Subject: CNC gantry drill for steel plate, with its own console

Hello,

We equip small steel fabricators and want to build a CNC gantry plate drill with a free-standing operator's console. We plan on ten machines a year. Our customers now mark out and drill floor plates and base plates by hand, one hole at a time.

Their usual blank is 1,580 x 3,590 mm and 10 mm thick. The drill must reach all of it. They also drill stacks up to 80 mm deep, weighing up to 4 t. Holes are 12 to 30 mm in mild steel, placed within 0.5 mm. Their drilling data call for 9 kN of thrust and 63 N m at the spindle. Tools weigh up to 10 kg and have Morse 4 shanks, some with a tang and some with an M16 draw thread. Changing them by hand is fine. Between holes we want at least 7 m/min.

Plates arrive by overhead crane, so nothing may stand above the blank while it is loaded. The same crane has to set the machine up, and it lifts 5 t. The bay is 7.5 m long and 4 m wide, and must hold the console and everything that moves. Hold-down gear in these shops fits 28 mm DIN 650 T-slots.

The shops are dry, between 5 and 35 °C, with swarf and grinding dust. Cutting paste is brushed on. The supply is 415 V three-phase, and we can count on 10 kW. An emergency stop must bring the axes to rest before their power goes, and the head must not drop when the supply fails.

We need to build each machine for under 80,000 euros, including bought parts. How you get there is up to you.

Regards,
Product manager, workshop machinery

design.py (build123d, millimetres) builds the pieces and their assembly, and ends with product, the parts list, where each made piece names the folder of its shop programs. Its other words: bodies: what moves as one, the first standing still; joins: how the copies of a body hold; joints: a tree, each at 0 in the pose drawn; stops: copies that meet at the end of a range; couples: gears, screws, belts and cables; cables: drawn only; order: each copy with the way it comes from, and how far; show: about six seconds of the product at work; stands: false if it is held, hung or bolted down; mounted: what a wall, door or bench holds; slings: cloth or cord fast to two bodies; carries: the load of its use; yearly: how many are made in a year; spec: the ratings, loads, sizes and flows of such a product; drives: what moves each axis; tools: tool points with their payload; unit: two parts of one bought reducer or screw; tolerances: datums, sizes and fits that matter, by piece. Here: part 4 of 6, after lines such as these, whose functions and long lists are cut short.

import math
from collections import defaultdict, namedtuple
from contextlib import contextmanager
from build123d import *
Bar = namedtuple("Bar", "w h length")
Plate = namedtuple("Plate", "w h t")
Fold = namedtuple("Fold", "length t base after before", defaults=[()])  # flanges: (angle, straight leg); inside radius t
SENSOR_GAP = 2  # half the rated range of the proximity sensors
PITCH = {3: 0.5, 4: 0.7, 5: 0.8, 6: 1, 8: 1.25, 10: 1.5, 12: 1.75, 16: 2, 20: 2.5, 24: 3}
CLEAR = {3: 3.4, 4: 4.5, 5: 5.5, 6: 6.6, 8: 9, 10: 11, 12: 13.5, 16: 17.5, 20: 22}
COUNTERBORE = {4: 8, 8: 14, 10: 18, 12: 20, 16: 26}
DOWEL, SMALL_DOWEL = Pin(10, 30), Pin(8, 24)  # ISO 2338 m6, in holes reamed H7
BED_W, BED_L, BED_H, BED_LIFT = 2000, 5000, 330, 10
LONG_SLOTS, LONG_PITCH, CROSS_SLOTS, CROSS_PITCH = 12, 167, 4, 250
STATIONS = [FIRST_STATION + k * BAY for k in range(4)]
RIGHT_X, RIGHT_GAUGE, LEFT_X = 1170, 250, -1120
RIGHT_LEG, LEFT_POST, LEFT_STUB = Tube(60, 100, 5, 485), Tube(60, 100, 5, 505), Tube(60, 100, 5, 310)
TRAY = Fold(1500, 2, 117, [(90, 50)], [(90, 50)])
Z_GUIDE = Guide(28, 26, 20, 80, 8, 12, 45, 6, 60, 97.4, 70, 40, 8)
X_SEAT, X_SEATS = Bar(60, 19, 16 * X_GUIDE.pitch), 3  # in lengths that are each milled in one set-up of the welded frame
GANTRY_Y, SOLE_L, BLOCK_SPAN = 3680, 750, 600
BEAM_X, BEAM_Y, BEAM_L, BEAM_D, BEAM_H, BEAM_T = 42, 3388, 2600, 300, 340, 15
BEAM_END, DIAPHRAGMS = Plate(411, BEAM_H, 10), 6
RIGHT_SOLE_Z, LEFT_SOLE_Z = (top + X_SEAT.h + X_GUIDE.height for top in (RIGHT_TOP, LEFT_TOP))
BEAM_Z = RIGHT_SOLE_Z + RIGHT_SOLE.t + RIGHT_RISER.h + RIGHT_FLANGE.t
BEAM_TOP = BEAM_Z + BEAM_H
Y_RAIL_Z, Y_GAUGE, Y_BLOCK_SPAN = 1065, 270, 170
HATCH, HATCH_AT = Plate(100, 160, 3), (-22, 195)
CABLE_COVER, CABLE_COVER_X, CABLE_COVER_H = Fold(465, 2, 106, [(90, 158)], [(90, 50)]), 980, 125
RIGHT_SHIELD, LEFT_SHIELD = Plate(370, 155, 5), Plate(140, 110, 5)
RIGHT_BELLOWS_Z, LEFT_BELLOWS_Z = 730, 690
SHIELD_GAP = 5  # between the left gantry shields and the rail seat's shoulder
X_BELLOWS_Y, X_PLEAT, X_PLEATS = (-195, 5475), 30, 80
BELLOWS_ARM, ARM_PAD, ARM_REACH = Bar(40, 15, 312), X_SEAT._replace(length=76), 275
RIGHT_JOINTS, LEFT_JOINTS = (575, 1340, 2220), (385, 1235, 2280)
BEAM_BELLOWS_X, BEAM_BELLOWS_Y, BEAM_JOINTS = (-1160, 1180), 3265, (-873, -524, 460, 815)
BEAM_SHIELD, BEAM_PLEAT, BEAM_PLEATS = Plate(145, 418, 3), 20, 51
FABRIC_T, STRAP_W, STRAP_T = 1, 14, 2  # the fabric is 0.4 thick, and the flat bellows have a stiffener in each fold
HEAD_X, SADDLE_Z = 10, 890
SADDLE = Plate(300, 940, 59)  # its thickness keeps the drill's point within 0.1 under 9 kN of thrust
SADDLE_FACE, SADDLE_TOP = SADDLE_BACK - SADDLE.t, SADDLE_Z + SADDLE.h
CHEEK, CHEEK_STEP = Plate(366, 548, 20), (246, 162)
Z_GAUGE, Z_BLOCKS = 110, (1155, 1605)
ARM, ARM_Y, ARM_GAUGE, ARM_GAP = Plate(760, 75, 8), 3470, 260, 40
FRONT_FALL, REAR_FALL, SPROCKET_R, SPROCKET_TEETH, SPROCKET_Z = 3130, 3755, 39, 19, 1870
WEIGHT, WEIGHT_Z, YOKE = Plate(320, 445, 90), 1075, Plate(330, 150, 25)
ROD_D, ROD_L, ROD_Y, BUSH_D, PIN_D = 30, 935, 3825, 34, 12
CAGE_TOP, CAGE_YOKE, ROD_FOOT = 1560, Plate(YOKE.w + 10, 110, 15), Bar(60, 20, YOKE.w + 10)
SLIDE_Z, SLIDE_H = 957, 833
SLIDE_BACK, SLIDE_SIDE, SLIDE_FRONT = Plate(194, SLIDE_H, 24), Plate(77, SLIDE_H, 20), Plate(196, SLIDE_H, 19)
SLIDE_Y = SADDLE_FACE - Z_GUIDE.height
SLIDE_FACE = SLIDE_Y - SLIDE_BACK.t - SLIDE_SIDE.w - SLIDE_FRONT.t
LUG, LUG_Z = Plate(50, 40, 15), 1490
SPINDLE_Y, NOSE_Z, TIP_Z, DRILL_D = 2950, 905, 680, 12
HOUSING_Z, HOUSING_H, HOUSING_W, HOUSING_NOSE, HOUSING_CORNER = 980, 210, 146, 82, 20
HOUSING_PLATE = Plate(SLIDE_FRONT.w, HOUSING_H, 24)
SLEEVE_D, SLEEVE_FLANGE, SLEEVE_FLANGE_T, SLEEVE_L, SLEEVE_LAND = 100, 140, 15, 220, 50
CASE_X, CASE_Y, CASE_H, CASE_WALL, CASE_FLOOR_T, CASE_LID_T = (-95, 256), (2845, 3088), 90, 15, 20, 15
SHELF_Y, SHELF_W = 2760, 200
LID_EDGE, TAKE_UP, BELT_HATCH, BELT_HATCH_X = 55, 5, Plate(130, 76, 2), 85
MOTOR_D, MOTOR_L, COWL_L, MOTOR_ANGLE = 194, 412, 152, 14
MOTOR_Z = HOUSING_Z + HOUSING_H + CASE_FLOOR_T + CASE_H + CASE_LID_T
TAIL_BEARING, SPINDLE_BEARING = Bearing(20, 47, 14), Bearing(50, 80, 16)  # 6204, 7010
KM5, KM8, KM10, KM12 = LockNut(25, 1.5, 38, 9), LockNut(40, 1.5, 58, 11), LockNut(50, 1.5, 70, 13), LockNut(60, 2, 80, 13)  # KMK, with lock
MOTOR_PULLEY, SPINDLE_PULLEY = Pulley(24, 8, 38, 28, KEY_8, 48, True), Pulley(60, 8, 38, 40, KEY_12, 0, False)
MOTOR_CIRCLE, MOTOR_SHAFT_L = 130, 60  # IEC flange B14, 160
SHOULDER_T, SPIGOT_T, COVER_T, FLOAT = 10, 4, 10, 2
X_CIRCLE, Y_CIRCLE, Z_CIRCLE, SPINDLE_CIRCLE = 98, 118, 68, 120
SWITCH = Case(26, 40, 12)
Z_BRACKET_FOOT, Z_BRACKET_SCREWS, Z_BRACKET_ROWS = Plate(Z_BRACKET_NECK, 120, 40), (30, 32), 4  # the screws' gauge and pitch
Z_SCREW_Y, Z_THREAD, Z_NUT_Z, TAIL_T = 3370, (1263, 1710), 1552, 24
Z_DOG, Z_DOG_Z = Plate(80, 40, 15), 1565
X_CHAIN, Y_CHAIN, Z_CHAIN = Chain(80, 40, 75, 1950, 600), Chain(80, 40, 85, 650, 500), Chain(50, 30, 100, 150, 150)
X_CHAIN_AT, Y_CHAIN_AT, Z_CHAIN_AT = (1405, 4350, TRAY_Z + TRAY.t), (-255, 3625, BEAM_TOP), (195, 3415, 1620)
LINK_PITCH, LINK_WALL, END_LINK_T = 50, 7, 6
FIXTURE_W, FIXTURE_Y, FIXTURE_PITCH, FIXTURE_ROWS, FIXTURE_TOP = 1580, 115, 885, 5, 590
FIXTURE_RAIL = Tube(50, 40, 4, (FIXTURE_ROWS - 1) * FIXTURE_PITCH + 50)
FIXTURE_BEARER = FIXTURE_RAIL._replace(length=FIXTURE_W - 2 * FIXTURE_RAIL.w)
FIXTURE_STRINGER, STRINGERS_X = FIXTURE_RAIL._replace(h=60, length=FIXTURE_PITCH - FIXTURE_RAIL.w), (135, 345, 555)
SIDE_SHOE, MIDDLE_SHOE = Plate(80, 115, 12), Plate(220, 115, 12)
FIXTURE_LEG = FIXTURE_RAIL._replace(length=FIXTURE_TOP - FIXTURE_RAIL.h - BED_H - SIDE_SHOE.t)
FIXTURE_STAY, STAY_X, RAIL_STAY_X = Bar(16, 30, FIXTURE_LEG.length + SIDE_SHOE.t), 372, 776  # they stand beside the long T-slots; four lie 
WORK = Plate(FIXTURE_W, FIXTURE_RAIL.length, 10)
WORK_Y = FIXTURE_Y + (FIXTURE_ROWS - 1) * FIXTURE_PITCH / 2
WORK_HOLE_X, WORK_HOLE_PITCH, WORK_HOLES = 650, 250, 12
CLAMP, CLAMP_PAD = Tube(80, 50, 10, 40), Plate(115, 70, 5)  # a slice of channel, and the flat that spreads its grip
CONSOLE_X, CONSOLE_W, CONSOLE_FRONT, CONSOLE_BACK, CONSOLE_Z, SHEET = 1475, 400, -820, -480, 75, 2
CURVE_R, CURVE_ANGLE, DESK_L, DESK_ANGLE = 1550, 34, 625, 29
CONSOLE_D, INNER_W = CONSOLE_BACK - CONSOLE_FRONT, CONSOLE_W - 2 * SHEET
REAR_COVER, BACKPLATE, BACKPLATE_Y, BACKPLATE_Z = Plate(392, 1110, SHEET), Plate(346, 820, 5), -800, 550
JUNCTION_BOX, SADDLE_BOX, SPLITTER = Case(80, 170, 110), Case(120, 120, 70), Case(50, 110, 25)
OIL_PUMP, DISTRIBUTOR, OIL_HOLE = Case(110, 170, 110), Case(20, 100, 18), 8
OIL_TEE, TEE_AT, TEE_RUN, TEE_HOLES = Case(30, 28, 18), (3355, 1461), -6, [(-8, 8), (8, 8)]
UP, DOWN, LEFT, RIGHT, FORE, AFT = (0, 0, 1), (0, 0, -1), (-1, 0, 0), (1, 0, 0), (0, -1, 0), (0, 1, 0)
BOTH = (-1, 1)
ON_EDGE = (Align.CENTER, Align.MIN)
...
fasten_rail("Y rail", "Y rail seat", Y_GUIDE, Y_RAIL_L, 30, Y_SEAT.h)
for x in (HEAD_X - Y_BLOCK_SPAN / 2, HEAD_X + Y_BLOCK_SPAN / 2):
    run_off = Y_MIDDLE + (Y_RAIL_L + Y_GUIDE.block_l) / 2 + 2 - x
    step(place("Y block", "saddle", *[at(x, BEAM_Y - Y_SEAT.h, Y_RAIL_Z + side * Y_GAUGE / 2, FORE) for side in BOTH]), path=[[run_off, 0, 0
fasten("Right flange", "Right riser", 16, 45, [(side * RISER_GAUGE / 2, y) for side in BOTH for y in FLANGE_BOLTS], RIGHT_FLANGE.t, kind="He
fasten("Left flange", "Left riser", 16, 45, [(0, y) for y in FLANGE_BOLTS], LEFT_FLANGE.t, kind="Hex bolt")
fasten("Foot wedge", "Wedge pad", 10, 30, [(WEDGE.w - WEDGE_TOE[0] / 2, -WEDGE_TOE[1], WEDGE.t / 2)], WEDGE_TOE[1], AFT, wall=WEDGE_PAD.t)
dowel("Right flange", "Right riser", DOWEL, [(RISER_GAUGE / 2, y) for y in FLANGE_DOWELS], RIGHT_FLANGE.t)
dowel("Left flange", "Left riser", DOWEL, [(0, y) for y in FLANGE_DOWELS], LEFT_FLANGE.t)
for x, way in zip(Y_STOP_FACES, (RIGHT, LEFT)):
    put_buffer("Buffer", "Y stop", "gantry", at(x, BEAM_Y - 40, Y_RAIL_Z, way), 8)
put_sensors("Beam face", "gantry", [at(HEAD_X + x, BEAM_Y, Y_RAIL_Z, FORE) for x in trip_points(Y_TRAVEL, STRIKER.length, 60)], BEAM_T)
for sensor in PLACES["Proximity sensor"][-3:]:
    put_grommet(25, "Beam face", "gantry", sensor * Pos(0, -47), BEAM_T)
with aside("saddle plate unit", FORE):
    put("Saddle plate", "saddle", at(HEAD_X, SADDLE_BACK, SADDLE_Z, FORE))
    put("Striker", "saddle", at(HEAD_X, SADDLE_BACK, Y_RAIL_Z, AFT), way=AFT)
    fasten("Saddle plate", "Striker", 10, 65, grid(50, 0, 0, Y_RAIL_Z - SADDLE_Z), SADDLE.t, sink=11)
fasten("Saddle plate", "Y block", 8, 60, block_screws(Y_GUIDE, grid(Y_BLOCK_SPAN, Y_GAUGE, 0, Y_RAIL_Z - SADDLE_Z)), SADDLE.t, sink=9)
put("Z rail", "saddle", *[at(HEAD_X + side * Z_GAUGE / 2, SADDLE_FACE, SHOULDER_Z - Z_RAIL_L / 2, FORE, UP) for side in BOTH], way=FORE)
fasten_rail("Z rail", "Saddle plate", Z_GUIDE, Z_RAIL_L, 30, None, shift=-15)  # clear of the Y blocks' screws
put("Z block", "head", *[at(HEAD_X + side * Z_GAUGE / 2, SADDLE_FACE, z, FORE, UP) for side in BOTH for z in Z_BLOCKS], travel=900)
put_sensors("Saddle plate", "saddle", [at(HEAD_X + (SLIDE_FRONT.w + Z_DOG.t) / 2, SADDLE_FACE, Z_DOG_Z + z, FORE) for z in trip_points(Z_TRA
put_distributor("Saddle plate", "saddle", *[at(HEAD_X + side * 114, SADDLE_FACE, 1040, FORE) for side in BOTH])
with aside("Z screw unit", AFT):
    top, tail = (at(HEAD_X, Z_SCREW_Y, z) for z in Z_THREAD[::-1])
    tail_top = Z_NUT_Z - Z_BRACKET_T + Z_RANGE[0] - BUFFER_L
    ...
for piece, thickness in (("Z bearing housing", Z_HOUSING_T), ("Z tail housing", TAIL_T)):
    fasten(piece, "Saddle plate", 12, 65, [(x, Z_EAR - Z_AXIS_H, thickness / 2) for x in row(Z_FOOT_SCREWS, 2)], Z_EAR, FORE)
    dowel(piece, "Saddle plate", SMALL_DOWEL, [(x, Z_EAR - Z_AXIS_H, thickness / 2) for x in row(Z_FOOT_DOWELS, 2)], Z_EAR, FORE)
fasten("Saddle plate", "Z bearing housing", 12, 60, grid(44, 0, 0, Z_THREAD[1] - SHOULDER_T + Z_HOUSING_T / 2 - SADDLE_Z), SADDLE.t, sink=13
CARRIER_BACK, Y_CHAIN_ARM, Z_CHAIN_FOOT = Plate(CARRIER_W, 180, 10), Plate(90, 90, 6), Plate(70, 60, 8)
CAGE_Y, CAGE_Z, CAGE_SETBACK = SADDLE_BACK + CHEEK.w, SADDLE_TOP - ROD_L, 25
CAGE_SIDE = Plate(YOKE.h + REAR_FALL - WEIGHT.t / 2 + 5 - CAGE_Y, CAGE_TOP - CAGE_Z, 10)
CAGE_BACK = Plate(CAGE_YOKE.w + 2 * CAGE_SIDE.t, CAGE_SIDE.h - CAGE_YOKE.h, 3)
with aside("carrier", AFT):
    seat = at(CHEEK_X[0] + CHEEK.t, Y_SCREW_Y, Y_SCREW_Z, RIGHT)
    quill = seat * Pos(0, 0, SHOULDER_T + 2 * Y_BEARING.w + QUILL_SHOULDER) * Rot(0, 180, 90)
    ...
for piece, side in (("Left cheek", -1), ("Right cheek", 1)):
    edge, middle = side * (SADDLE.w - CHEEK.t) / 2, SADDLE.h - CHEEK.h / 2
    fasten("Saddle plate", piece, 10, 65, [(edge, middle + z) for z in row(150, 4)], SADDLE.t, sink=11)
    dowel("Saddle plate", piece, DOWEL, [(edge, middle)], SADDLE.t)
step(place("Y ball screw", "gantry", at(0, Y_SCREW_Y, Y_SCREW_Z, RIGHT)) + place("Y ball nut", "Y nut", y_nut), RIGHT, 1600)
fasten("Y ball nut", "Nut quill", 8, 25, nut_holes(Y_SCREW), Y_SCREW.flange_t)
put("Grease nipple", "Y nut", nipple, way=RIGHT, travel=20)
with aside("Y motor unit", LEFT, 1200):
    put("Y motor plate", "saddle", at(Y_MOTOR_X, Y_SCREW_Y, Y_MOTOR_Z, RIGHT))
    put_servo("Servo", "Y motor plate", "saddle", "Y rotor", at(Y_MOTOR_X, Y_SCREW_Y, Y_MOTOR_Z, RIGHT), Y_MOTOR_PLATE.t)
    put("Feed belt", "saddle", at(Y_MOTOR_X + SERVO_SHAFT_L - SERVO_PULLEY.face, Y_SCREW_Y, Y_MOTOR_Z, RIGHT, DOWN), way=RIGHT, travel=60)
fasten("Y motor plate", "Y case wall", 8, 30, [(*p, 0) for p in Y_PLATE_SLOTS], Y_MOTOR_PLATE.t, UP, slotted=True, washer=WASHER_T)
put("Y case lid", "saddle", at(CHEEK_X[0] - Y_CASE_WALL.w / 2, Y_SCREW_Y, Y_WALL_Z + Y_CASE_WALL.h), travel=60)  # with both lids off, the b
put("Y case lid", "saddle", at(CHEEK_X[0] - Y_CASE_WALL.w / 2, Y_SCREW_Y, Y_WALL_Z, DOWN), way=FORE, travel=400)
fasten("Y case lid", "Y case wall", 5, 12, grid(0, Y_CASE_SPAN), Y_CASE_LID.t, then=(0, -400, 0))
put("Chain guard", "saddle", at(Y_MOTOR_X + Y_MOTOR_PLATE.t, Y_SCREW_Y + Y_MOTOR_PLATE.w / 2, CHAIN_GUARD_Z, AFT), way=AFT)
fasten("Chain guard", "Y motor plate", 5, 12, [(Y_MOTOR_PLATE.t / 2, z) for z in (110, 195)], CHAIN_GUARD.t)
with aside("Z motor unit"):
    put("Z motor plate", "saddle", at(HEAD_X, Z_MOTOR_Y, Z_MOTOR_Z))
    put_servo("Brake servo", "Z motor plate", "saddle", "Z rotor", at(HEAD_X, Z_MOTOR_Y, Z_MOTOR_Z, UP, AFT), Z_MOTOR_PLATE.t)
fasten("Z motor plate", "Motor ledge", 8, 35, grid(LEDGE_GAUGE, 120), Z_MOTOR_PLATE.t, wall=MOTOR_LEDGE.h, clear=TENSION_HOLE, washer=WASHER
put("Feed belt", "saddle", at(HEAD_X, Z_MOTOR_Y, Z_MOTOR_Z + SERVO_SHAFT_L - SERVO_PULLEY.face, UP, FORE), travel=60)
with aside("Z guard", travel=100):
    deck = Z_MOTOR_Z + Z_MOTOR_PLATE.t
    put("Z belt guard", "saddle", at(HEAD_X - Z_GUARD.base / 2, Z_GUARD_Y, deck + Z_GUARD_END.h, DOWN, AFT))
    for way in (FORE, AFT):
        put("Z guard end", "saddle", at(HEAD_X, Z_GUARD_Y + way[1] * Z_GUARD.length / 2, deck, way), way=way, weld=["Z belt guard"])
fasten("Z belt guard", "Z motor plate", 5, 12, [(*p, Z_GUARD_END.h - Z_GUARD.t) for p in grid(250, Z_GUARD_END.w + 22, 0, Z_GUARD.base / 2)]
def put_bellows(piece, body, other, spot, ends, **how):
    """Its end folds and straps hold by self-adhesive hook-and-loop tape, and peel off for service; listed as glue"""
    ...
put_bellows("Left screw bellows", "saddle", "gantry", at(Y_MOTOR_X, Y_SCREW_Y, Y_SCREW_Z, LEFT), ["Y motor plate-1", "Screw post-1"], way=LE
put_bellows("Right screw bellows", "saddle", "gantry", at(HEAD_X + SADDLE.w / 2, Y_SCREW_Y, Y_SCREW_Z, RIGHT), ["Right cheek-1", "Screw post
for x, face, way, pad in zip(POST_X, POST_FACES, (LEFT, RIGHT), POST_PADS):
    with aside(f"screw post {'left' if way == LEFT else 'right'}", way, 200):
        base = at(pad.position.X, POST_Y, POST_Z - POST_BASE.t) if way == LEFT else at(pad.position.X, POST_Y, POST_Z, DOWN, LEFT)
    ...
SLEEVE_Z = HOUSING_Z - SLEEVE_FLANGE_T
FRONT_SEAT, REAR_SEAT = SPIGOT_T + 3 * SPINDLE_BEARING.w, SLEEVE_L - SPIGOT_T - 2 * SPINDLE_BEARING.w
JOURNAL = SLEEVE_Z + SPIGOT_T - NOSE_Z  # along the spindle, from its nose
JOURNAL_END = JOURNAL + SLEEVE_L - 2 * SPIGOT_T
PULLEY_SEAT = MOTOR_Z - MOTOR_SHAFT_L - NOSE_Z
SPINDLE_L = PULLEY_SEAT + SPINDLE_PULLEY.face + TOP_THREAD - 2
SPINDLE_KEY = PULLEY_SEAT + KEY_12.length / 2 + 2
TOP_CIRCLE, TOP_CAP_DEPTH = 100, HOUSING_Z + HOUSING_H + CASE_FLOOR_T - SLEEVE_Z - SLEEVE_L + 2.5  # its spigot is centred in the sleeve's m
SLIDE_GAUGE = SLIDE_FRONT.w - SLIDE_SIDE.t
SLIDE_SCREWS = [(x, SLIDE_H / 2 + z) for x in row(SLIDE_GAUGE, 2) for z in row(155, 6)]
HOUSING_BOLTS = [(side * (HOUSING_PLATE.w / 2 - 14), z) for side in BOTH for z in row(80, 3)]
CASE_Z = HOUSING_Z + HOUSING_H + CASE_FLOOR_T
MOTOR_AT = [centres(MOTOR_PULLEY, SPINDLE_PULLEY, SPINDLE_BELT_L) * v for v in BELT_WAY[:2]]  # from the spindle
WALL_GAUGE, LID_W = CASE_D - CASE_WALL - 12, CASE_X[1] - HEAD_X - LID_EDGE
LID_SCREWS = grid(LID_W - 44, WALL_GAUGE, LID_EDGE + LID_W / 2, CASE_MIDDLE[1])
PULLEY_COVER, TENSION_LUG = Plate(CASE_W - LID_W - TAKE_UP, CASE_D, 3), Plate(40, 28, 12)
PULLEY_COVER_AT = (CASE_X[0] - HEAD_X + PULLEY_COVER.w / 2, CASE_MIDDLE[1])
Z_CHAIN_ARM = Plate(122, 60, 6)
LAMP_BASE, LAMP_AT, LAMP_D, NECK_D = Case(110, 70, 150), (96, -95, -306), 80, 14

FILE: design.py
hole("Tool holder", (0, 16, -45), FORE, 10, 14, tapped=True)

put("Slide back", "head", at(HEAD_X, SLIDE_Y, SLIDE_Z, FORE), way=FORE)
clamping_holes("Slide back", SLIDE_BACK.t, grid(120, 0, 0, 60) + grid(120, 0, 0, 780))
fasten("Slide back", "Z block", 8, 25, block_screws(Z_GUIDE, [(side * Z_GAUGE / 2, z - SLIDE_Z) for side in BOTH for z in Z_BLOCKS]), SLIDE_BACK.t, sink=8)  # a size 30 block takes 10 of screw at most
fasten("Slide back", "Z nut bracket", 10, 30, [(x, Z_NUT_Z - Z_BRACKET_FOOT.h / 2 + z - SLIDE_Z) for x in row(Z_BRACKET_SCREWS[0], 2) for z in row(Z_BRACKET_SCREWS[1], Z_BRACKET_ROWS)], SLIDE_BACK.t, sink=11)
put_distributor("Slide back", "head", at(HEAD_X, SLIDE_Y - SLIDE_BACK.t, 1400, FORE))
BOX_Y = SLIDE_Y - SLIDE_BACK.t  # the welded box seats with its ground edges on the back's ground face, over two dowels
slide_pins = [at(HEAD_X + x, BOX_Y, SLIDE_Z + SLIDE_H / 2, FORE) for x in row(SLIDE_GAUGE, 2)]
put(dowel_named(SMALL_DOWEL), "head", *[pin * Pos(0, 0, -SMALL_DOWEL.length / 2) for pin in slide_pins], way=FORE, travel=40, press=["Slide back"])
with aside("slide box", FORE):
    put("Slide front", "head", at(HEAD_X, SLIDE_FACE + SLIDE_FRONT.t, SLIDE_Z, FORE))
    put("Slide side", "head", *[at(HEAD_X + x - SLIDE_SIDE.t / 2, BOX_Y - SLIDE_SIDE.w / 2, SLIDE_Z + SLIDE_H / 2, RIGHT) for x in row(SLIDE_GAUGE, 2)], way=AFT, weld=["Slide front"])
    put("Slide rib", "head", *[at(HEAD_X, BOX_Y - SLIDE_SIDE.w / 2 - 1, SLIDE_Z + z) for z in (0, 215, SLIDE_H - 10)], way=AFT, weld=["Slide front", "Slide side", "Slide side"])
    put("Chain lug", "head", *[at(HEAD_X + way[0] * (SLIDE_FRONT.w + LUG.w) / 2, FRONT_FALL, LUG_Z, UP, way) for way in (LEFT, RIGHT)], weld=["Slide side"])
    put("Z dog", "head", at(HEAD_X + SLIDE_FRONT.w / 2, SADDLE_FACE - SWITCH.d - SENSOR_GAP - Z_DOG.w / 2, Z_DOG_Z, RIGHT), way=RIGHT, weld=["Slide side"])
    put("Z chain arm", "head", at(HEAD_X + (SLIDE_FRONT.w + Z_CHAIN_ARM.w) / 2, Z_CHAIN_AT[1] - chain_top(Z_CHAIN), Z_CHAIN_AT[2] - Z_CHAIN.moving + LINK_PITCH / 2, FORE), way=RIGHT, weld=["Slide side"])
for pin in slide_pins:
    hole_under("Slide back", pin, SMALL_DOWEL.d, SLIDE_BACK.t, reamed=True)
    hole_under("Slide side", pin * Rot(180, 0, 0), SMALL_DOWEL.d, SMALL_DOWEL.length / 2 + 2, blind=True, reamed=True)
fasten("Slide front", None, 8, 100, SLIDE_SCREWS, SLIDE_FRONT.t, sink=9)
for p in SLIDE_SCREWS:
    hole_under("Slide side", PLACES["Slide front"][0] * Pos(*p), CLEAR[8], SLIDE_SIDE.w)
    tap_under("Slide back", PLACES["Slide front"][0] * Pos(*p, -SLIDE_SIDE.w), 8, SLIDE_BACK.t, SLIDE_BACK.t)

with aside("housing unit", FORE):
    put("Spindle housing", "head", at(HEAD_X, SPINDLE_Y, HOUSING_Z))
    put("Housing plate", "head", at(HEAD_X, SLIDE_FACE - HOUSING_PLATE.t, HOUSING_Z + HOUSING_H / 2, AFT), way=AFT)
    fasten("Housing plate", "Spindle housing", 12, 30, grid(104, 120), HOUSING_PLATE.t, sink=13)
clamping_holes("Housing plate", HOUSING_PLATE.t, grid(0, 150))
fasten("Housing plate", "Slide front", 10, 40, [(*p, 0) for p in HOUSING_BOLTS], HOUSING_PLATE.t, UP, wall=SLIDE_FRONT.t)
dowel("Housing plate", "Slide front", SMALL_DOWEL, [(x, -40, 0) for x, z in HOUSING_BOLTS if z == 0], HOUSING_PLATE.t, UP, wall=SLIDE_FRONT.t)
nose = at(HEAD_X, SPINDLE_Y, NOSE_Z)
with aside("spindle cartridge", DOWN, 350):
    put("Spindle", "spindle", nose)
    put("Nose cap", "head", at(HEAD_X, SPINDLE_Y, SLEEVE_Z, DOWN), travel=400)
    put_bearings("Spindle bearing", "head", "spindle", [nose * Pos(0, 0, JOURNAL + k * SPINDLE_BEARING.w) for k in range(3)], 400)
    put("Spindle spacer", "spindle", at(HEAD_X, SPINDLE_Y, SLEEVE_Z + FRONT_SEAT), travel=400)
    put("Spindle sleeve", "head", at(HEAD_X, SPINDLE_Y, SLEEVE_Z), travel=400)
    put_bearings("Spindle bearing", "head", "spindle", [at(HEAD_X, SPINDLE_Y, SLEEVE_Z + REAR_SEAT + k * SPINDLE_BEARING.w) for k in range(2)], 200)
    put("Lock nut 50", "spindle", nose * Pos(0, 0, JOURNAL_END))
    fasten("Nose cap", "Spindle sleeve", 6, 22, circle(SPINDLE_CIRCLE, (0, 90, 180, 270)), COVER_T, wall=SLEEVE_FLANGE_T)
for p in circle(SPINDLE_CIRCLE):
    hole("Nose cap", point(Location(), (*p, COVER_T)), DOWN, COUNTERBORE[8], COVER_T)
fasten("Spindle sleeve", "Spindle housing", 8, 30, [(*p, 0) for p in circle(SPINDLE_CIRCLE)], SLEEVE_FLANGE_T, UP, then=(0, 0, -80))

with aside("belt case", travel=700):
    put("Case floor", "head", at(HEAD_X, SPINDLE_Y, HOUSING_Z + HOUSING_H))
    for piece, y, way in zip(("Case front", "Case wall"), CASE_Y, (FORE, AFT)):
        put(piece, "head", at(sum(CASE_X) / 2, y - way[1] * (CASE_WALL + 6), CASE_Z, way), weld=["Case floor"])
    put("Case end", "head", *[at(x - way[0] * 6, sum(CASE_Y) / 2, CASE_Z, way) for x, way in zip(CASE_X, (LEFT, RIGHT))], weld=["Case floor", "Case front", "Case wall"])
clamping_holes("Case floor", CASE_FLOOR_T, grid(280, 80, 70, 20))
fasten("Case floor", "Spindle housing", 10, 25, grid(100, 150, 0, 25), CASE_FLOOR_T, sink=11)
with aside("top seal", travel=200):
    put("Top cap", "head", at(HEAD_X, SPINDLE_Y, CASE_Z))
    put("Spindle seal", "head", at(HEAD_X, SPINDLE_Y, CASE_Z - 2), way=DOWN, travel=50, press=["Top cap"])
fasten("Top cap", "Case floor", 6, 22, circle(TOP_CIRCLE, (0, 90, 180, 270)), COVER_T, wall=CASE_FLOOR_T)
put_key("Large key", "spindle", nose * Pos(0, 0, SPINDLE_KEY), SPINDLE_PULLEY)
put_pulley("Spindle pulley", "spindle", nose * Pos(0, 0, PULLEY_SEAT), SPINDLE_PULLEY)
put("Lock nut 40", "spindle", nose * Pos(0, 0, PULLEY_SEAT + SPINDLE_PULLEY.face), travel=50)
motor = at(HEAD_X + MOTOR_AT[0], SPINDLE_Y + MOTOR_AT[1], MOTOR_Z, DOWN)
put("Spindle belt", "head", motor * Pos(0, 0, MOTOR_SHAFT_L - MOTOR_PULLEY.face) * Rot(0, 0, 180 - MOTOR_ANGLE), travel=100)
draw_screw = at(CASE_X[1], sum(CASE_Y) / 2, CASE_Z + CASE_H - TENSION_LUG.h / 2, RIGHT)  # pulls the motor along its slots
with aside("spindle motor unit"):
    step(place("Spindle motor frame", "head", motor) + place("Spindle motor cowl", "head", motor) + place("Spindle motor shaft", "spindle rotor", motor))
    put_pulley("Motor pulley", "spindle rotor", motor * Pos(0, 0, MOTOR_SHAFT_L - MOTOR_PULLEY.face), MOTOR_PULLEY)
    with aside("lid and lug", DOWN, 300):
        put("Case lid", "head", at(HEAD_X, SPINDLE_Y, MOTOR_Z - CASE_LID_T))
        put("Tension lug", "head", draw_screw * Pos(0, 0, -2 * TENSION_LUG.t), way=DOWN, weld=["Case lid"])
    fasten("Case lid", "Spindle motor frame", 8, 25, [(MOTOR_AT[0] + x, MOTOR_AT[1] + y, 0) for x, y in circle(MOTOR_CIRCLE)], CASE_LID_T, UP)
hole_under("Case end", draw_screw, CLEAR[8], 6)
hole("Tension lug", (0, 0, TENSION_LUG.t), DOWN, 8, TENSION_LUG.t, tapped=True)
put(screw_named("Cap screw", 8, 30), "head", draw_screw, way=RIGHT, travel=40)
for piece, side in zip(("Case front", "Case wall"), BOTH):
    fasten("Case lid", piece, 8, 30, [p for p in LID_SCREWS if p[1] * side > 0], CASE_LID_T, slotted=True, washer=WASHER_T)
put("Pulley cover", "head", at(HEAD_X, SPINDLE_Y, CASE_Z + CASE_H), travel=40)
for piece, side in zip(("Case front", "Case wall"), BOTH):
    fasten("Pulley cover", piece, 5, 12, grid(PULLEY_COVER.w - 50, 0, PULLEY_COVER_AT[0], PULLEY_COVER_AT[1] + side * WALL_GAUGE / 2), PULLEY_COVER.t)
put("Belt hatch", "head", PLACES["Case front"][0] * Pos(BELT_HATCH_X, CASE_H / 2, CASE_WALL), way=FORE, travel=150)
fasten("Belt hatch", "Case front", 5, 12, grid(BELT_HATCH.w - 14, 0), BELT_HATCH.t, wall=CASE_WALL)
put("Tool holder", "spindle", nose, way=DOWN, travel=120)
put("Drawbolt", "spindle", nose * Pos(0, 0, SPINDLE_L), travel=350)
put("Ejector cap", "spindle", nose * Pos(0, 0, PULLEY_SEAT + SPINDLE_PULLEY.face + KM8.w), travel=60)
put("Twist drill", "spindle", at(HEAD_X, SPINDLE_Y, TIP_Z), way=DOWN, travel=50)
put(screw_named("Set screw", 10, 10), "spindle", nose * at(0, DRILL_D / 2 + 10, -45, AFT), way=AFT, travel=20)
lamp = at(HEAD_X + 5, SHELF_Y + 48, CASE_Z)
step([name for piece in ("Lamp base", "Lamp neck", "Lamp shade") for name in place(piece, "head", lamp)], FORE)
fasten("Lamp base", "Case floor", 6, 16, grid(LAMP_BASE.w + 22, 0), 4, wall=CASE_FLOOR_T)


# ---------------------------------------------------------------- counterweight

ARM_BAR, ROD_BLOCK = Bar(ARM_GAP, 20, 380), Bar(ARM_GAP, 30, 50)
SPROCKET_YS = (FRONT_FALL + SPROCKET_R, REAR_FALL - SPROCKET_R)
ANCHOR_L, ANCHOR_W, ANCHOR_GAP = 70, 20, 11.5  # the fork takes an inner link of ISO 606 08B-1, 11.3 wide
YOKE_Y = REAR_FALL + (YOKE.h - WEIGHT.t) / 2
WEIGHT_TOP = WEIGHT_Z + WEIGHT.h + YOKE.t
IDLER = "idler sprocket 08B-1, 19 teeth, with ball bearing and spacer sleeve 12 x 40"


@made()
def make_arm_plate():
    return plate("Arm plate", ARM, ON_EDGE)


@made()
def make_arm_bar():
    return bar("Arm bar", ARM_BAR)


@made()
def make_arm_nose():
    return plate("Arm nose", Plate(ARM_GAP, ARM.h, ARM.t), ON_EDGE)


@made()
def make_rod_block():
    return bar("Rod block", ROD_BLOCK)


@bought(IDLER, finish=BLACKENED)
def make_idler_sprocket():
    with BuildPart() as part:
        with BuildSketch():
            Circle(SPROCKET_R + 3)
            with PolarLocations(SPROCKET_R, SPROCKET_TEETH):
                Circle(4.3, mode=Mode.SUBTRACT)
        extrude(amount=3.6, both=True)
        boss(44, -8, 8)
        bore(24.1, -8, 8)
    return part.part


@bought(IDLER)
def make_idler_sleeve():
    with BuildPart() as part:
        boss(28, -ARM_GAP / 2, ARM_GAP / 2)
        bore(29, -8.1, 8.1)
        boss(24, -8.1, 8.1)
        bore(PIN_D + 0.2, -ARM_GAP / 2, ARM_GAP / 2)
    return part.part


IDLER_PIN = 0, [(PIN_D + 0.04, ARM_GAP + 2 * ARM.t), (50, ARM_GAP + 2 * ARM.t + 2.5)], []


@made(C45, BLACKENED)
def make_idler_pin():
    return turned("Idler pin", IDLER_PIN)


@bought("chain anchor bolt M12 for roller chain 08B-1, with connecting pin", finish="zinc steel")
def make_chain_anchor():
    with BuildPart() as part:
        boss(12, -15, ANCHOR_L - 25)
        extrude(hexagon(18, 0), amount=10)
        block(ANCHOR_W, 14, ANCHOR_L - 25, ANCHOR_L)
        block(ANCHOR_GAP, 14, ANCHOR_L - 14, ANCHOR_L, mode=Mode.SUBTRACT)
        with Locations(at(0, 0, ANCHOR_L - 6, RIGHT)):
            Cylinder(4.45 / 2, ANCHOR_W)
    return part.part


@made(finish="#33383a paint")
def make_counterweight():
    return plate("Counterweight", WEIGHT, ON_EDGE)


@made(finish="#33383a paint")
def make_weight_yoke():
    return plate("Weight yoke", YOKE, corner=8)


@made()
def make_rod_foot():
    """Steadies both rods, and catches the weight just below its lowest working place when the chains are off"""
    return bar("Rod foot", ROD_FOOT)


@made()
def make_cage_back():
    return plate("Cage back", CAGE_BACK, ON_EDGE, corner=4)


@bought("wrapped bush 30 x 34 x 25, PTFE-lined")
def make_yoke_bush():
    with BuildPart() as part:
        boss(BUSH_D, 0, YOKE.t)
        bore(ROD_D + 0.1, 0, YOKE.t)
    return part.part


@made("hardened shaft steel", "ground steel")
def make_guide_rod():
    with BuildPart() as part:
        boss(ROD_D, -ROD_L, 0)
        drill("Guide rod")
    return part.part


ARM_XS = [HEAD_X + side * ARM_GAUGE / 2 for side in BOTH]
IDLERS = []

for x, hand in zip(ARM_XS, ("left", "right")):
    with aside(f"{hand} arm"):
        put("Arm bar", "saddle", at(x, SADDLE_FACE + ARM_BAR.length / 2, SADDLE_TOP, UP, AFT if hand == "left" else FORE))
        put("Arm plate", "saddle", *[at(x + shift, ARM_Y, SADDLE_TOP, RIGHT) for shift in (-ARM_GAP / 2 - ARM.t, ARM_GAP / 2)], weld=["Arm bar"])
        put("Arm nose", "saddle", at(x, ARM_Y - ARM.w / 2 + ARM.t, SADDLE_TOP, FORE), weld=["Arm plate"] * 2)
        put("Rod block", "saddle", at(x, ROD_Y, SADDLE_TOP, UP, AFT), weld=["Arm plate"] * 2)
        for y, end in zip(SPROCKET_YS, ("front", "rear")):
            axle = at(x, y, SPROCKET_Z, RIGHT)
            IDLERS.append((f"{hand} {end} idler", axle))
            step(place("Idler sleeve", "saddle", axle) + place("Idler sprocket", IDLERS[-1][0], axle))
            hole("Arm plate", (y - ARM_Y, SPROCKET_Z - SADDLE_TOP, ARM.t), DOWN, PIN_D, ARM.t)
            put("Idler pin", "saddle", axle * Pos(0, 0, -ARM_GAP / 2 - ARM.t), way=direction(axle, UP), travel=80, press=["Arm plate"] * 2)
    fasten("Arm bar", f"{hand.capitalize()} cheek", 10, 40, [(s, (SADDLE.w - CHEEK.t - ARM_GAUGE) / 2) for s in row(110, 3)], ARM_BAR.h, last=1)

for p in grid(ARM_GAUGE, 0, 0, ROD_Y - YOKE_Y):
    hole("Weight yoke", (*p, YOKE.t), DOWN, BUSH_D, YOKE.t)
with aside("counterweight unit", AFT):
    put("Counterweight", "counterweight", at(HEAD_X, REAR_FALL + WEIGHT.t / 2, WEIGHT_Z, FORE))
    put("Weight yoke", "counterweight", *[at(HEAD_X, YOKE_Y, z - YOKE.t) for z in (WEIGHT_Z, WEIGHT_TOP)], way=AFT, weld=["Counterweight"])
    put("Yoke bush", "counterweight", *[at(x, ROD_Y, z - YOKE.t) for x in ARM_XS for z in (WEIGHT_Z, WEIGHT_TOP)], travel=50, press=["Weight yoke"])
    put("Guide rod", "saddle", *[at(x, ROD_Y, SADDLE_TOP) for x in ARM_XS], travel=800)
    put("Rod foot", "saddle", at(HEAD_X, ROD_Y, CAGE_Z), way=DOWN, travel=50)
fasten("Rod block", "Guide rod", 16, 50, [(0, 0)], ROD_BLOCK.h)
for x in row(ARM_GAUGE, 2):
    hole("Rod foot", (x, 0, ROD_FOOT.h), DOWN, ROD_D + 0.1, ROD_FOOT.h, reamed=True)
for way in (LEFT, RIGHT):
    heads = [at(HEAD_X + way[0] * CAGE_BACK.w / 2, ROD_Y + y, CAGE_Z + ROD_FOOT.h / 2, way) for y in row(40, 2)]
    put(screw_named("Cap screw", 8, 22), "saddle", *heads, way=way, travel=30)
    for head in heads:
        tap_under("Rod foot", head * Pos(0, 0, -CAGE_SIDE.t), 8, 22 - CAGE_SIDE.t)
        hole("Cage side", (head.position.Y - CAGE_Y, ROD_FOOT.h / 2, 0), UP, CLEAR[8], CAGE_SIDE.t)
put("Cage back", "saddle", at(HEAD_X, CAGE_Y + CAGE_SIDE.w, CAGE_Z, AFT), way=AFT)
fasten("Cage back", "Cage side", 5, 12, [(x, CAGE_BACK.h / 2 + z) for x in row(CAGE_BACK.w - CAGE_SIDE.t, 2) for z in row(160, 4)], CAGE_BACK.t)
thread("Chain anchor", True, 12, PITCH[12], 0, -15)
for piece, body, y, z, wall in (("Chain lug", "head", FRONT_FALL, LUG_Z + LUG.t, LUG.t), ("Weight yoke", "counterweight", REAR_FALL, WEIGHT_TOP, YOKE.t)):
    put("Chain anchor", body, *[at(x, y, z) for x in ARM_XS], travel=30, singly=True)
    for x in ARM_XS:
        tap_under(piece, at(x, y, z), 12, 15, wall)


# ---------------------------------------------------------------- drag chains, boxes, covers and bellows

FOOT_SCREWS = row(20, 2)


def drag_chain(piece, size):
    """Its fixed run lies on y = 0, along -x from the bend."""
    middle, bend = size.radius + size.h / 2, round(math.pi * size.radius / LINK_PITCH)
    links = [Pos(LINK_PITCH / 2 - x, size.h / 2) * Rot(0, 0, -90) for x in range(size.fixed - LINK_PITCH, LINK_PITCH // 2, -LINK_PITCH)]
    links += [Pos(0, middle) * Rot(0, 0, (k + 0.5) * 180 / bend - 90) * Pos(size.radius, 0) for k in range(bend)]
    links += [Pos(LINK_PITCH / 2 - x, middle + size.radius) * Rot(0, 0, 90) for x in range(size.moving, LINK_PITCH // 2, -LINK_PITCH)]
    with BuildSketch() as band:
        with Locations((0, middle)):
            Circle(middle)
            Circle(middle - size.h, mode=Mode.SUBTRACT)
            Rectangle(2 * middle, 4 * middle, align=(Align.MAX, Align.CENTER), mode=Mode.SUBTRACT)
        for y, length in ((0, size.fixed), (2 * size.radius, size.moving)):
            with Locations((0, y)):
                Rectangle(length, size.h, align=(Align.MAX, Align.MIN))
        with Locations(*links):
            Circle(size.h / 5, mode=Mode.SUBTRACT)
    with BuildPart() as foot:
        block(LINK_PITCH, 4, LINK_WALL - size.w / 2, size.w / 2 - LINK_WALL, [(LINK_PITCH / 2 - size.fixed, 2)])
        drill(piece)
    with BuildPart() as stay:
        Box(3, 22, size.w - LINK_WALL)
    sides = [Solid.extrude(band.sketch.face().moved(Pos(0, 0, side * size.w / 2)), (0, 0, -side * LINK_WALL)) for side in BOTH]
    with BuildPart() as part:
        add([*sides, foot.part, *[link * Pos(BOTH[k % 2] * (size.h / 2 - 2.5), 0) * stay.part for k, link in enumerate(links)]])
    return part.part


def end_link(piece, size):
    """The moving end's bracket, astride the last link."""
    top = chain_top(size)
    with BuildPart() as part:
        block(LINK_PITCH, size.h, -size.w / 2 - 4, size.w / 2 + 4, [(LINK_PITCH / 2 - size.moving, top - size.h / 2)])
        block(LINK_PITCH, size.h, -size.w / 2 - 0.5, size.w / 2 + 0.5, [(LINK_PITCH / 2 - size.moving, top - END_LINK_T - size.h / 2)], Mode.SUBTRACT)
        drill(piece)
    return part.part


@bought("drag chain 66 x 32, R 75, 2800 long", "PA6", "#23222e plastic")
def make_x_drag_chain():
    return drag_chain("X drag chain", X_CHAIN)


@bought("drag chain 66 x 32, R 85, 1400 long", "PA6", "#16161f plastic")
def make_y_drag_chain():
    return drag_chain("Y drag chain", Y_CHAIN)


@bought("drag chain 36 x 22, R 100, 600 long", "PA6", "#16161f plastic")
def make_z_drag_chain():
    return drag_chain("Z drag chain", Z_CHAIN)


@bought("drag chain end bracket with tie comb, for 66 x 32, R 75", finish=BLACKENED)
def make_x_end_link():
    return end_link("X end link", X_CHAIN)


@bought("drag chain end bracket with tie comb, for 66 x 32, R 85", finish=BLACKENED)
def make_y_end_link():
    return end_link("Y end link", Y_CHAIN)


@bought("drag chain end bracket with tie comb, for 36 x 22", finish=BLACKENED)
def make_z_end_link():
    return end_link("Z end link", Z_CHAIN)


def module(piece, size, finned=False):
    """A case standing on z = 0, with a fixing ear above and below, and a step for its terminals at each end."""
    with BuildPart() as part:
        block(size.w, size.h, 0, 0.8 * size.d)
        block(size.w, 0.7 * size.h, 0, size.d)
        block(24, size.h + 36, 0, 3)
        if finned:  # air rises between the fins of its heat sink
            block(5, size.h, 6, 0.45 * size.d, [(x, 0) for x in row(8, size.w // 8 - 1)], Mode.SUBTRACT)
        drill(piece)
    return part.part


def put_module(piece, size, into, body, spots, wall):
    put(piece, body, *spots, way=direction(spots[0], UP), travel=50)
    fasten(piece, into, 5, 8 if wall < 6 else 12, grid(0, size.h + 20), 3, wall=wall, last=len(spots))


@bought("terminal box IP65, 170 x 80 x 110, with 24 terminals for 24 V and five cable glands", "aluminium", "#3a56b8 paint", grams=1200)
def make_terminal_box():
    w, h, d = JUNCTION_BOX
    with BuildPart() as part:
        block(w, h, 0, d)
        fillet(part.edges().filter_by(Axis.Z), 8)
        with BuildSketch(Plane.XY.offset(d)):  # lid
            RectangleRounded(w + 4, h + 4, 10)
        extrude(amount=-15)
        block(24, h + 36, 0, 3)
        drill("Terminal box")
    return part.part


@bought("terminal box IP65, 120 x 120 x 70, with 12 terminals for 24 V and five cable glands", "aluminium", GREEN, grams=700)
def make_saddle_box():
    return module("Saddle box", SADDLE_BOX)


@bought("central lubrication pump 24 V 20 W, 20 bar, 1 litre, three outlets, with level sensor", "aluminium", "grey paint", grams=2400)
def make_oil_pump():
    return module("Oil pump", OIL_PUMP)


@bought("sensor distribution box M12, 8 ports, 24 V", "PA6", "black plastic", grams=180)
def make_sensor_box():
    return module("Sensor box", SPLITTER)


def shield(piece, size, window=None):
    with BuildPart() as part:
        with BuildSketch():
            Rectangle(size.w, size.h, align=ON_EDGE)
            if window:
                Rectangle(*window, align=ON_EDGE, mode=Mode.SUBTRACT)
        extrude(amount=size.t)
        drill(piece)
    return part.part


@made(finish=NAVY)
def make_right_end_shield():
    return shield("Right end shield", RIGHT_SHIELD)


@made(finish=NAVY)
def make_left_end_shield():
    return shield("Left end shield", LEFT_SHIELD)


@made(finish=NAVY)
def make_right_gantry_shield():
    return shield("Right gantry shield", RIGHT_SHIELD, (RIGHT_GAUGE + X_SEAT.w, 50))


@made(finish=NAVY)
def make_left_gantry_shield():
    return shield("Left gantry shield", LEFT_SHIELD._replace(h=BEAM_Z - 4 - LEFT_BELLOWS_Z), (X_SEAT.w + 2 * SHIELD_GAP, 40))


@made(finish=NAVY)
def make_beam_shield():
    with BuildPart() as part:
        with BuildSketch():
            depth, roof = BEAM_Y - BEAM_BELLOWS_Y, BEAM_H - 1
            outline((0, 0), (depth, 0), (depth, roof), (BEAM_SHIELD.w, roof), (BEAM_SHIELD.w, BEAM_SHIELD.h), (0, BEAM_SHIELD.h))
        extrude(amount=BEAM_SHIELD.t)
    return part.part


@made(finish=NAVY)
def make_bellows_arm():
    return bar("Bellows arm", BELLOWS_ARM)


Bellows = namedtuple("Bellows", "section length depth pleats joints")  # section(outer, inner, hem): its corners, so far inset


def way_section(size):
    def section(outer, inner, hem=0):
        half = [(size.w / 2 - outer, size.h - outer), (size.w / 2 - outer, -hem), (size.w / 2 - inner, -hem), (size.w / 2 - inner, size.h - inner)]
        return half + [(-x, y) for x, y in half[::-1]]
    return section


def beam_section(outer, inner, hem=0):
    w, h = BEAM_SHIELD.w + hem, BEAM_SHIELD.h
    return [(outer, -hem), (outer, h - outer), (w, h - outer), (w, h - inner), (inner, h - inner), (inner, -hem)]


def pleated(cover):
    """Folds along z, with a flat under each strap."""
    marks, rows = [0, *cover.joints, cover.length], []
    for z0, z1 in zip(marks, marks[1:]):
        a, b = z0 + STRAP_W / 2 * (z0 > 0), z1 - STRAP_W / 2 * (z1 < cover.length)
        count = 2 * round(cover.pleats * (z1 - z0) / cover.length)
        rows += [(a + (b - a) * k / count, k % 2 * cover.depth) for k in range(count + 1)]
    with BuildPart() as part:
        add(Solid.make_loft([Wire.make_polygon([(x, y, z) for x, y in cover.section(inset, inset + FABRIC_T)]) for z, inset in rows], ruled=True), clean=False)
    return part.part


def straps(cover):
    """The bands that join the lengths of a bellows, and the tape inside that spreads its stretch."""
    root = cover.depth + FABRIC_T
    top = max(y for _, y in cover.section(root, root))
    with BuildPart() as part:
        for inner, width in ((0, STRAP_W), (root + 2 * STRAP_T, FABRIC_T)):
            with BuildSketch(*[Plane.XY.offset(z) for z in cover.joints]):
                outline(*cover.section(-STRAP_T, inner, STRAP_T))
                Polygon(*cover.section(0, FABRIC_T), align=None, mode=Mode.SUBTRACT)
            extrude(amount=width / 2, both=True)
        block(20, STRAP_T, 0, cover.length, [(part.part.bounding_box().center().X, top - STRAP_T / 2)])
    return part.part


FRONT_BELLOWS_L, REAR_BELLOWS_L = (abs(y - GANTRY_Y) - SOLE_L / 2 - RIGHT_SHIELD.t for y in X_BELLOWS_Y)
RIGHT_FRONT, LEFT_FRONT = (Bellows(way_section(size), FRONT_BELLOWS_L, X_PLEAT, X_PLEATS, [y - X_BELLOWS_Y[0] for y in joints])
                           for size, joints in ((RIGHT_SHIELD, RIGHT_JOINTS), (LEFT_SHIELD, LEFT_JOINTS)))
RIGHT_REAR, LEFT_REAR = (cover._replace(length=REAR_BELLOWS_L, joints=[k * REAR_BELLOWS_L / 4 for k in (1, 2, 3)]) for cover in (RIGHT_FRONT, LEFT_FRONT))
LEFT_BEAM, RIGHT_BEAM = (Bellows(beam_section, x1 - x0, BEAM_PLEAT, BEAM_PLEATS, [x - x0 for x in BEAM_JOINTS if x0 < x < x1])
                         for x0, x1 in ((BEAM_BELLOWS_X[0], HEAD_X - SADDLE.w / 2), (HEAD_X + SADDLE.w / 2, BEAM_BELLOWS_X[1])))
CLOTH, WEBBING = "#22244a fabric", "#c9cde6 fabric"


@bought("way cover bellows 370 x 155, 4700 open, front", "fabric", CLOTH)
def make_right_front_bellows():
    return pleated(RIGHT_FRONT)


@bought("way cover bellows 370 x 155, 4700 open, front", "fabric", WEBBING)
def make_right_front_straps():
    return straps(RIGHT_FRONT)


@bought("way cover bellows 370 x 155, 4700 open, rear", "fabric", CLOTH)
def make_right_rear_bellows():
    return pleated(RIGHT_REAR)


@bought("way cover bellows 370 x 155, 4700 open, rear", "fabric", WEBBING)
def make_right_rear_straps():
    return straps(RIGHT_REAR)


@bought("way cover bellows 140 x 110, 4700 open, front", "fabric", CLOTH)
def make_left_front_bellows():
    return pleated(LEFT_FRONT)


@bought("way cover bellows 140 x 110, 4700 open, front", "fabric", WEBBING)
def make_left_front_straps():
    return straps(LEFT_FRONT)


@bought("way cover bellows 140 x 110, 4700 open, rear", "fabric", CLOTH)
def make_left_rear_bellows():
    return pleated(LEFT_REAR)


@bought("way cover bellows 140 x 110, 4700 open, rear", "fabric", WEBBING)
def make_left_rear_straps():
    return straps(LEFT_REAR)


@bought("way cover bellows 418 x 145, 2050 open, left", "fabric", CLOTH)
def make_left_beam_bellows():
    return pleated(LEFT_BEAM)


@bought("way cover bellows 418 x 145, 2050 open, left", "fabric", WEBBING)
def make_left_beam_straps():
    return straps(LEFT_BEAM)


@bought("way cover bellows 418 x 145, 2050 open, right", "fabric", CLOTH)
def make_right_beam_bellows():
    return pleated(RIGHT_BEAM)


@bought("way cover bellows 418 x 145, 2050 open, right", "fabric", WEBBING)
def make_right_beam_straps():
    return straps(RIGHT_BEAM)


CHAIN_PLACES = {"X": at(*X_CHAIN_AT, RIGHT, AFT), "Y": at(*Y_CHAIN_AT, AFT, LEFT), "Z": at(*Z_CHAIN_AT, RIGHT, UP)}
for axis, size, fixed, moving, support, wall in (("X", X_CHAIN, "frame", "gantry", "Chain tray", TRAY.t), ("Y", Y_CHAIN, "gantry", "saddle", "Beam roof", BEAM_T), ("Z", Z_CHAIN, "saddle", "head", "Z chain foot", Z_CHAIN_FOOT.t)):
    spot = CHAIN_PLACES[axis]
    put(f"{axis} end link", moving, spot, way=direction(spot, LEFT if axis == "Y" else RIGHT), travel=100)
    fasten(f"{axis} chain arm", f"{axis} end link", 5, 12, [point(PLACES[f"{axis} chain arm"][0].inverse() * spot, (LINK_PITCH / 2 - size.moving, 0, z))[:2] for z in (-12, 12)], END_LINK_T, wall=END_LINK_T)
    put(f"{axis} drag chain", fixed, spot, way=direction(spot, RIGHT), travel=size.moving)
    fasten(f"{axis} drag chain", support, 5, 12, [(LINK_PITCH / 2 - size.fixed, 4, z) for z in FOOT_SCREWS], 4, FORE, wall=wall)

put_module("Terminal box", JUNCTION_BOX, "Right leg", "frame", [at(RIGHT_LINES[1] + RIGHT_LEG.w / 2, STATIONS[0], 345, RIGHT)], RIGHT_LEG.wall)
put_module("Oil pump", OIL_PUMP, "Beam back", "gantry", [at(1265, BEAM_Y + BEAM_D, Y_RAIL_Z, AFT)], BEAM_T)
put_module("Sensor box", SPLITTER, "Beam roof", "gantry", [at(1120, 3490, BEAM_TOP)], BEAM_T)
put_grommet(25, "Beam roof", "gantry", PLACES["Sensor box"][0] * Pos(-65, -10), BEAM_T)
put_earth_stud("Beam roof", "gantry", PLACES["Sensor box"][0] * Pos(65, -20), BEAM_T)
put_earth_stud("Right leg", "frame", PLACES["Terminal box"][0] * Pos(0, -125), RIGHT_LEG.wall)
put("Cable cover", "gantry", at(CABLE_COVER_X, BEAM_Y + BEAM_D - CABLE_COVER.base - SHEET, BEAM_TOP + CABLE_COVER_H, DOWN, LEFT))

fasten("Cable cover", "Beam back", 5, 12, [(x, CABLE_COVER.base + 2 * SHEET, CABLE_COVER_H + BEAM_T + 12) for x in row(410, 2)], SHEET, FORE, wall=BEAM_T)
put_module("Saddle box", SADDLE_BOX, "Right cheek", "saddle", [at(HEAD_X + SADDLE.w / 2, 3520, 1560, RIGHT)], CHEEK.t)
put_earth_stud("Right cheek", "saddle", at(HEAD_X + SADDLE.w / 2, 3570, 1475, RIGHT), CHEEK.t)
put("Oil tee", "saddle", at(HEAD_X + SADDLE.w / 2, *TEE_AT, RIGHT), way=RIGHT, travel=30)
fasten("Oil tee", "Right cheek", 5, 25, TEE_HOLES, OIL_TEE.d)
put_earth_stud("Slide side", "head", at(HEAD_X + SLIDE_FRONT.w / 2, 3150, 1345, RIGHT), SLIDE_SIDE.t)

for piece, size, end, side in (("Left end cover", LEFT_COVER, BEAM_ENDS[0], -1), ("Right end cover", RIGHT_COVER, BEAM_ENDS[1], 1)):
    spot = at(end - side * size.length / 2, COVER_Y, BEAM_Z, FORE)
    if side < 0:
        put(piece, "gantry", spot, way=FORE)
    else:
        with aside("cover and hatch", FORE):
            put(piece, "gantry", spot)
            put("Hatch", "gantry", spot * Pos(*HATCH_AT, SHEET), way=FORE)
            fasten("Hatch", piece, 4, 10, grid(HATCH.w - 18, HATCH.h - 18), HATCH.t, wall=SHEET)
            JOINS += [[f"Nut 4-{k + 1}", f"{piece}-1", "weld"] for k in range(4)]  # tacked, so that the hatch opens from outside
    fasten(piece, "Beam end", 5, 12, [(side * (size.length - BEAM_END.t) / 2, y) for y in (40, BEAM_H - 40)], SHEET)
put_bellows("Left beam bellows", "saddle", "gantry", at(BEAM_BELLOWS_X[0], BEAM_BELLOWS_Y, BEAM_Z + 1, RIGHT), ["Beam shield-1"], way=FORE, travel=150)
put_bellows("Right beam bellows", "saddle", "gantry", at(HEAD_X + SADDLE.w / 2, BEAM_BELLOWS_Y, BEAM_Z + 1, RIGHT), ["Beam shield-2"], way=FORE, travel=150)
for hand in ("Left", "Right"):
    JOINS += [[f"{hand} beam bellows-1", "Saddle plate-1", "glue"], [f"{hand} beam straps-1", f"{hand} cheek-1", "glue"]]

for hand, x, z, lines, sole_z, span in (("Right", RIGHT_X, RIGHT_BELLOWS_Z, X_LINES[:2], RIGHT_SOLE_Z, 160), ("Left", LEFT_X, LEFT_BELLOWS_Z, X_LINES[2:], LEFT_SOLE_Z, 30)):
    for way in (FORE, AFT):
        put(f"{hand} gantry shield", "gantry", at(x, GANTRY_Y + way[1] * SOLE_L / 2, z, way), way=way, travel=100)
    fasten(f"{hand} gantry shield", f"{hand} sole", 6, 16, grid(span, 0, 0, sole_z + 9 - z), RIGHT_SHIELD.t)
    for k, (y, way, end) in enumerate(zip(X_BELLOWS_Y, (FORE, AFT), ("front", "rear")), 1):
        with aside(f"{hand.lower()} {end} bellows holder", way, 300):
            put(f"{hand} end shield", "frame", at(x, y, z, way))
            put("Bellows arm", "frame", *[at(line, y - way[1] * BELLOWS_ARM.length / 2, seat, UP, way) for line, seat in lines], way=DOWN, weld=[f"{hand} end shield"])
        fasten("Bellows arm", "Arm pad", 8, 25, grid(50, 0, BELLOWS_ARM.length / 2 - ARM_REACH), BELLOWS_ARM.h, wall=ARM_PAD.h, last=len(lines))
        put_bellows(f"{hand} {end} bellows", "frame", "gantry", at(x, y, z, AFT if way == FORE else FORE), [f"{hand} end shield-{k}", f"{hand} gantry shield-{k}"], travel=150)


# ---------------------------------------------------------------- fixture and work

FIXTURE_YS = [WORK_Y + y for y in row(FIXTURE_PITCH, FIXTURE_ROWS)]
FIXTURE_X = (FIXTURE_W - FIXTURE_RAIL.w) / 2
SHOE_SHIFT, SHOE_BOLT = 30, 28
CLAMP_GAP, CLAMP_REACH = CLAMP.w - 2 * CLAMP.wall, 24  # for work to 20 thick; taller stacks are strapped down from the T-slots


@made(finish=BROWN)
def make_fixture_rail():
    return tube("Fixture rail", FIXTURE_RAIL)


@made(finish=BROWN)
def make_fixture_bearer():
    return tube("Fixture bearer", FIXTURE_BEARER)


@made(finish=BROWN)
def make_fixture_stringer():
    return tube("Fixture stringer", FIXTURE_STRINGER)


@made(finish=BROWN)
def make_fixture_cap():
    return plate("Fixture cap", Plate(FIXTURE_RAIL.w, FIXTURE_RAIL.h, 3), corner=2 * FIXTURE_RAIL.wall)


@made(finish=BROWN)
def make_fixture_leg():
    return tube("Fixture leg", FIXTURE_LEG)


@made(finish=BROWN)
def make_fixture_stay():
    return bar("Fixture stay", FIXTURE_STAY)


@made(finish=BROWN)
def make_side_shoe():
    return plate("Side shoe", SIDE_SHOE, corner=5)


@made(finish=BROWN)
def make_middle_shoe():
    return plate("Middle shoe", MIDDLE_SHOE, corner=5)


@bought("the work: steel plate 10 x 1580 x 3590, partly drilled", S235, "#555d6b steel")
def make_work_plate():
    return plate("Work plate", WORK)


@made(finish=BROWN)
def make_edge_clamp():
    """Its back lies on y = 0, and its upper jaw toward +x."""
    with BuildPart() as part:
        with BuildSketch():
            Rectangle(CLAMP.w, CLAMP.h, align=ON_EDGE)
            with Locations((0, CLAMP.wall)):
                Rectangle(CLAMP_GAP, CLAMP.h, align=ON_EDGE, mode=Mode.SUBTRACT)
        extrude(amount=CLAMP.length / 2, both=True)
        drill("Edge clamp")
    return part.part


@made(finish=BROWN)
def make_clamp_pad():
    return plate("Clamp pad", CLAMP_PAD, corner=4)


SIDE_SHOES = [at(side * 4.5 * LONG_PITCH, y - SHOE_SHIFT, BED_H) for y in FIXTURE_YS for side in BOTH]
MIDDLE_SHOES = [at(0, y + SHOE_SHIFT, BED_H) for y in FIXTURE_YS]
SIDE_BOLTS, MIDDLE_BOLTS = [(0, -SHOE_BOLT)], grid(LONG_PITCH, 0, 0, SHOE_BOLT)
put("Slot nut", "frame", *[shoe * Pos(*p) * Rot(0, 0, 90) for shoes, bolts in ((SIDE_SHOES, SIDE_BOLTS), (MIDDLE_SHOES, MIDDLE_BOLTS)) for shoe in shoes for p in bolts], way=FORE, travel=3800)
with aside("fixture", FORE, 3800):
    level, shoe_top = FIXTURE_TOP - FIXTURE_RAIL.h / 2, BED_H + SIDE_SHOE.t
    put("Fixture rail", "frame", *[at(side * FIXTURE_X, WORK_Y, level, FORE) for side in BOTH])
    put("Fixture bearer", "frame", *[at(0, y, level, RIGHT) for y in FIXTURE_YS], weld=["Fixture rail"] * 2)
    put("Fixture stringer", "frame", *[at(side * x, y + FIXTURE_PITCH / 2, FIXTURE_TOP - FIXTURE_STRINGER.h / 2, FORE) for y in FIXTURE_YS[:-1] for x in STRINGERS_X for side in BOTH], weld=["Fixture bearer"] * 2)
    for way in (FORE, AFT):
        put("Fixture cap", "frame", *[at(side * FIXTURE_X, WORK_Y + way[1] * WORK.h / 2, level, way) for side in BOTH], way=way, weld=["Fixture rail"])
    put("Fixture leg", "frame", *[at(side * FIXTURE_X, y, shoe_top + FIXTURE_LEG.length / 2) for y in FIXTURE_YS for side in BOTH], way=DOWN, weld=["Fixture rail"])
    put("Fixture leg", "frame", *[at(0, y, shoe_top + FIXTURE_LEG.length / 2) for y in FIXTURE_YS], way=DOWN, weld=["Fixture bearer"])
    put("Fixture stay", "frame", *[at(side * STAY_X, y + FIXTURE_STAY.h / 2, BED_H + FIXTURE_STAY.length / 2, FORE, UP) for y in FIXTURE_YS for side in BOTH], way=DOWN, weld=["Fixture bearer"])
    put("Fixture stay", "frame", *[at(side * RAIL_STAY_X, y + (FIXTURE_PITCH + FIXTURE_STAY.h) / 2, BED_H + FIXTURE_STAY.length / 2, FORE, UP) for y in FIXTURE_YS[:-1] for side in BOTH], way=DOWN, weld=["Fixture rail"])
    put("Side shoe", "frame", *SIDE_SHOES, way=DOWN, weld=["Fixture leg"])
    put("Middle shoe", "frame", *MIDDLE_SHOES, way=DOWN, weld=["Fixture leg"])
fasten("Side shoe", None, 20, 60, SIDE_BOLTS, SIDE_SHOE.t, kind="Hex bolt", then=(80, 0, 0))
fasten("Middle shoe", None, 20, 60, MIDDLE_BOLTS, MIDDLE_SHOE.t, kind="Hex bolt")

for side in BOTH:
    for k in range(WORK_HOLES):
        hole("Work plate", (side * WORK_HOLE_X, SPINDLE_Y - WORK_Y - k * WORK_HOLE_PITCH, WORK.t), DOWN, DRILL_D + 0.2, WORK.t)
put("Work plate", "frame", at(0, WORK_Y, FIXTURE_TOP), way=FORE, travel=3800)
clamp_screw = at(-CLAMP.w / 2, CLAMP.wall + CLAMP_REACH, 0, LEFT)
hole("Edge clamp", tuple(clamp_screw.position), RIGHT, 10, CLAMP.wall, tapped=True)
for out, spots in ((FORE, [(540, -WORK.h / 2)]), (AFT, grid(1400, 0, 0, WORK.h / 2)), (LEFT, [(-WORK.w / 2, -1710), (-WORK.w / 2, 70)]), (RIGHT, [(WORK.w / 2, 70)])):
    edges, pad = [Vector(x, WORK_Y + y, FIXTURE_TOP + WORK.t) for x, y in spots], CLAMP_PAD.t * (out != FORE)
    if pad:
        put("Clamp pad", "frame", *[at(*edge - (out[0] * CLAMP_PAD.w / 2, out[1] * CLAMP_PAD.h / 2)) for edge in edges], travel=30, rests=["Work plate"])
    put("Edge clamp", "frame", *[at(*edge + Vector(out) * CLAMP.wall + (0, 0, pad - CLAMP_GAP / 2), tuple(Vector(out).cross(Vector(UP))), UP) for edge in edges], way=out, travel=60)
    screws = [clamp * clamp_screw * Pos(0, 0, 20 + FIXTURE_RAIL.h + WORK.t + pad - CLAMP_GAP - CLAMP.wall) for clamp in PLACES["Edge clamp"][-len(spots):]]
    step(place(screw_named("Set screw", 10, 20), "frame", *screws), path=[[0, 0, -40], [80 * v for v in out]])


# ---------------------------------------------------------------- console

NOSE = (CONSOLE_FRONT - CURVE_R * (1 - math.cos(math.radians(CURVE_ANGLE))), CONSOLE_Z + CURVE_R * math.sin(math.radians(CURVE_ANGLE)))
SLOPE = (math.cos(math.radians(DESK_ANGLE)), math.sin(math.radians(DESK_ANGLE)))
RIDGE = (NOSE[0] + DESK_L * SLOPE[0], NOSE[1] + DESK_L * SLOPE[1])
SETBACK = SHEET * math.tan(math.radians(DESK_ANGLE / 2))
DESK = Fold(CONSOLE_W, SHEET, DESK_L - SETBACK, [(-DESK_ANGLE, CONSOLE_BACK - RIDGE[0] - SETBACK)])
FRONT_SWEEP = CURVE_ANGLE - 0.01  # leaves a root gap under the desk
REAR_FRAME = Plate(INNER_W, RIDGE[1] - CONSOLE_Z, 5)
BACKPLATE_RAIL = Bar(30, 8, INNER_W)
BEZEL_T = 4
DISPLAY, DISPLAY_AT = (108, 100), (-48, 16)
STOP_AT, KNOBS = (-102, 20), grid(38, 0, 82, 22)
MAINS_AT, DUCT_HOLE_Z = (130, 110), 200
TRUNK_D, TRUNK_GAUGE, TRUNK_STANDOFF, CLEAT_Z = 26, 36, 40, 110
REAR_LAP, PEGS, HANDLE_SPAN = 20, grid(240, 0, 0, REAR_COVER.h / 2 - 13), 120
COVER_PEG = -REAR_FRAME.t, [(8.04, 2 * SHEET), (12, 2 * SHEET + 3)], []
CNC = "CNC control with 7.5 inch display and keypad, 3 axes and spindle, 24 V 25 W"
PANEL = "machine control panel with keys and two override knobs, 24 V"
STOP = "emergency stop button 22 mm, 30 mm head, twist release, 2 NC, with yellow collar"
ISOLATING = "main switch 3-pole 415 V 32 A, with earth and neutral terminals, red handle on yellow plate"
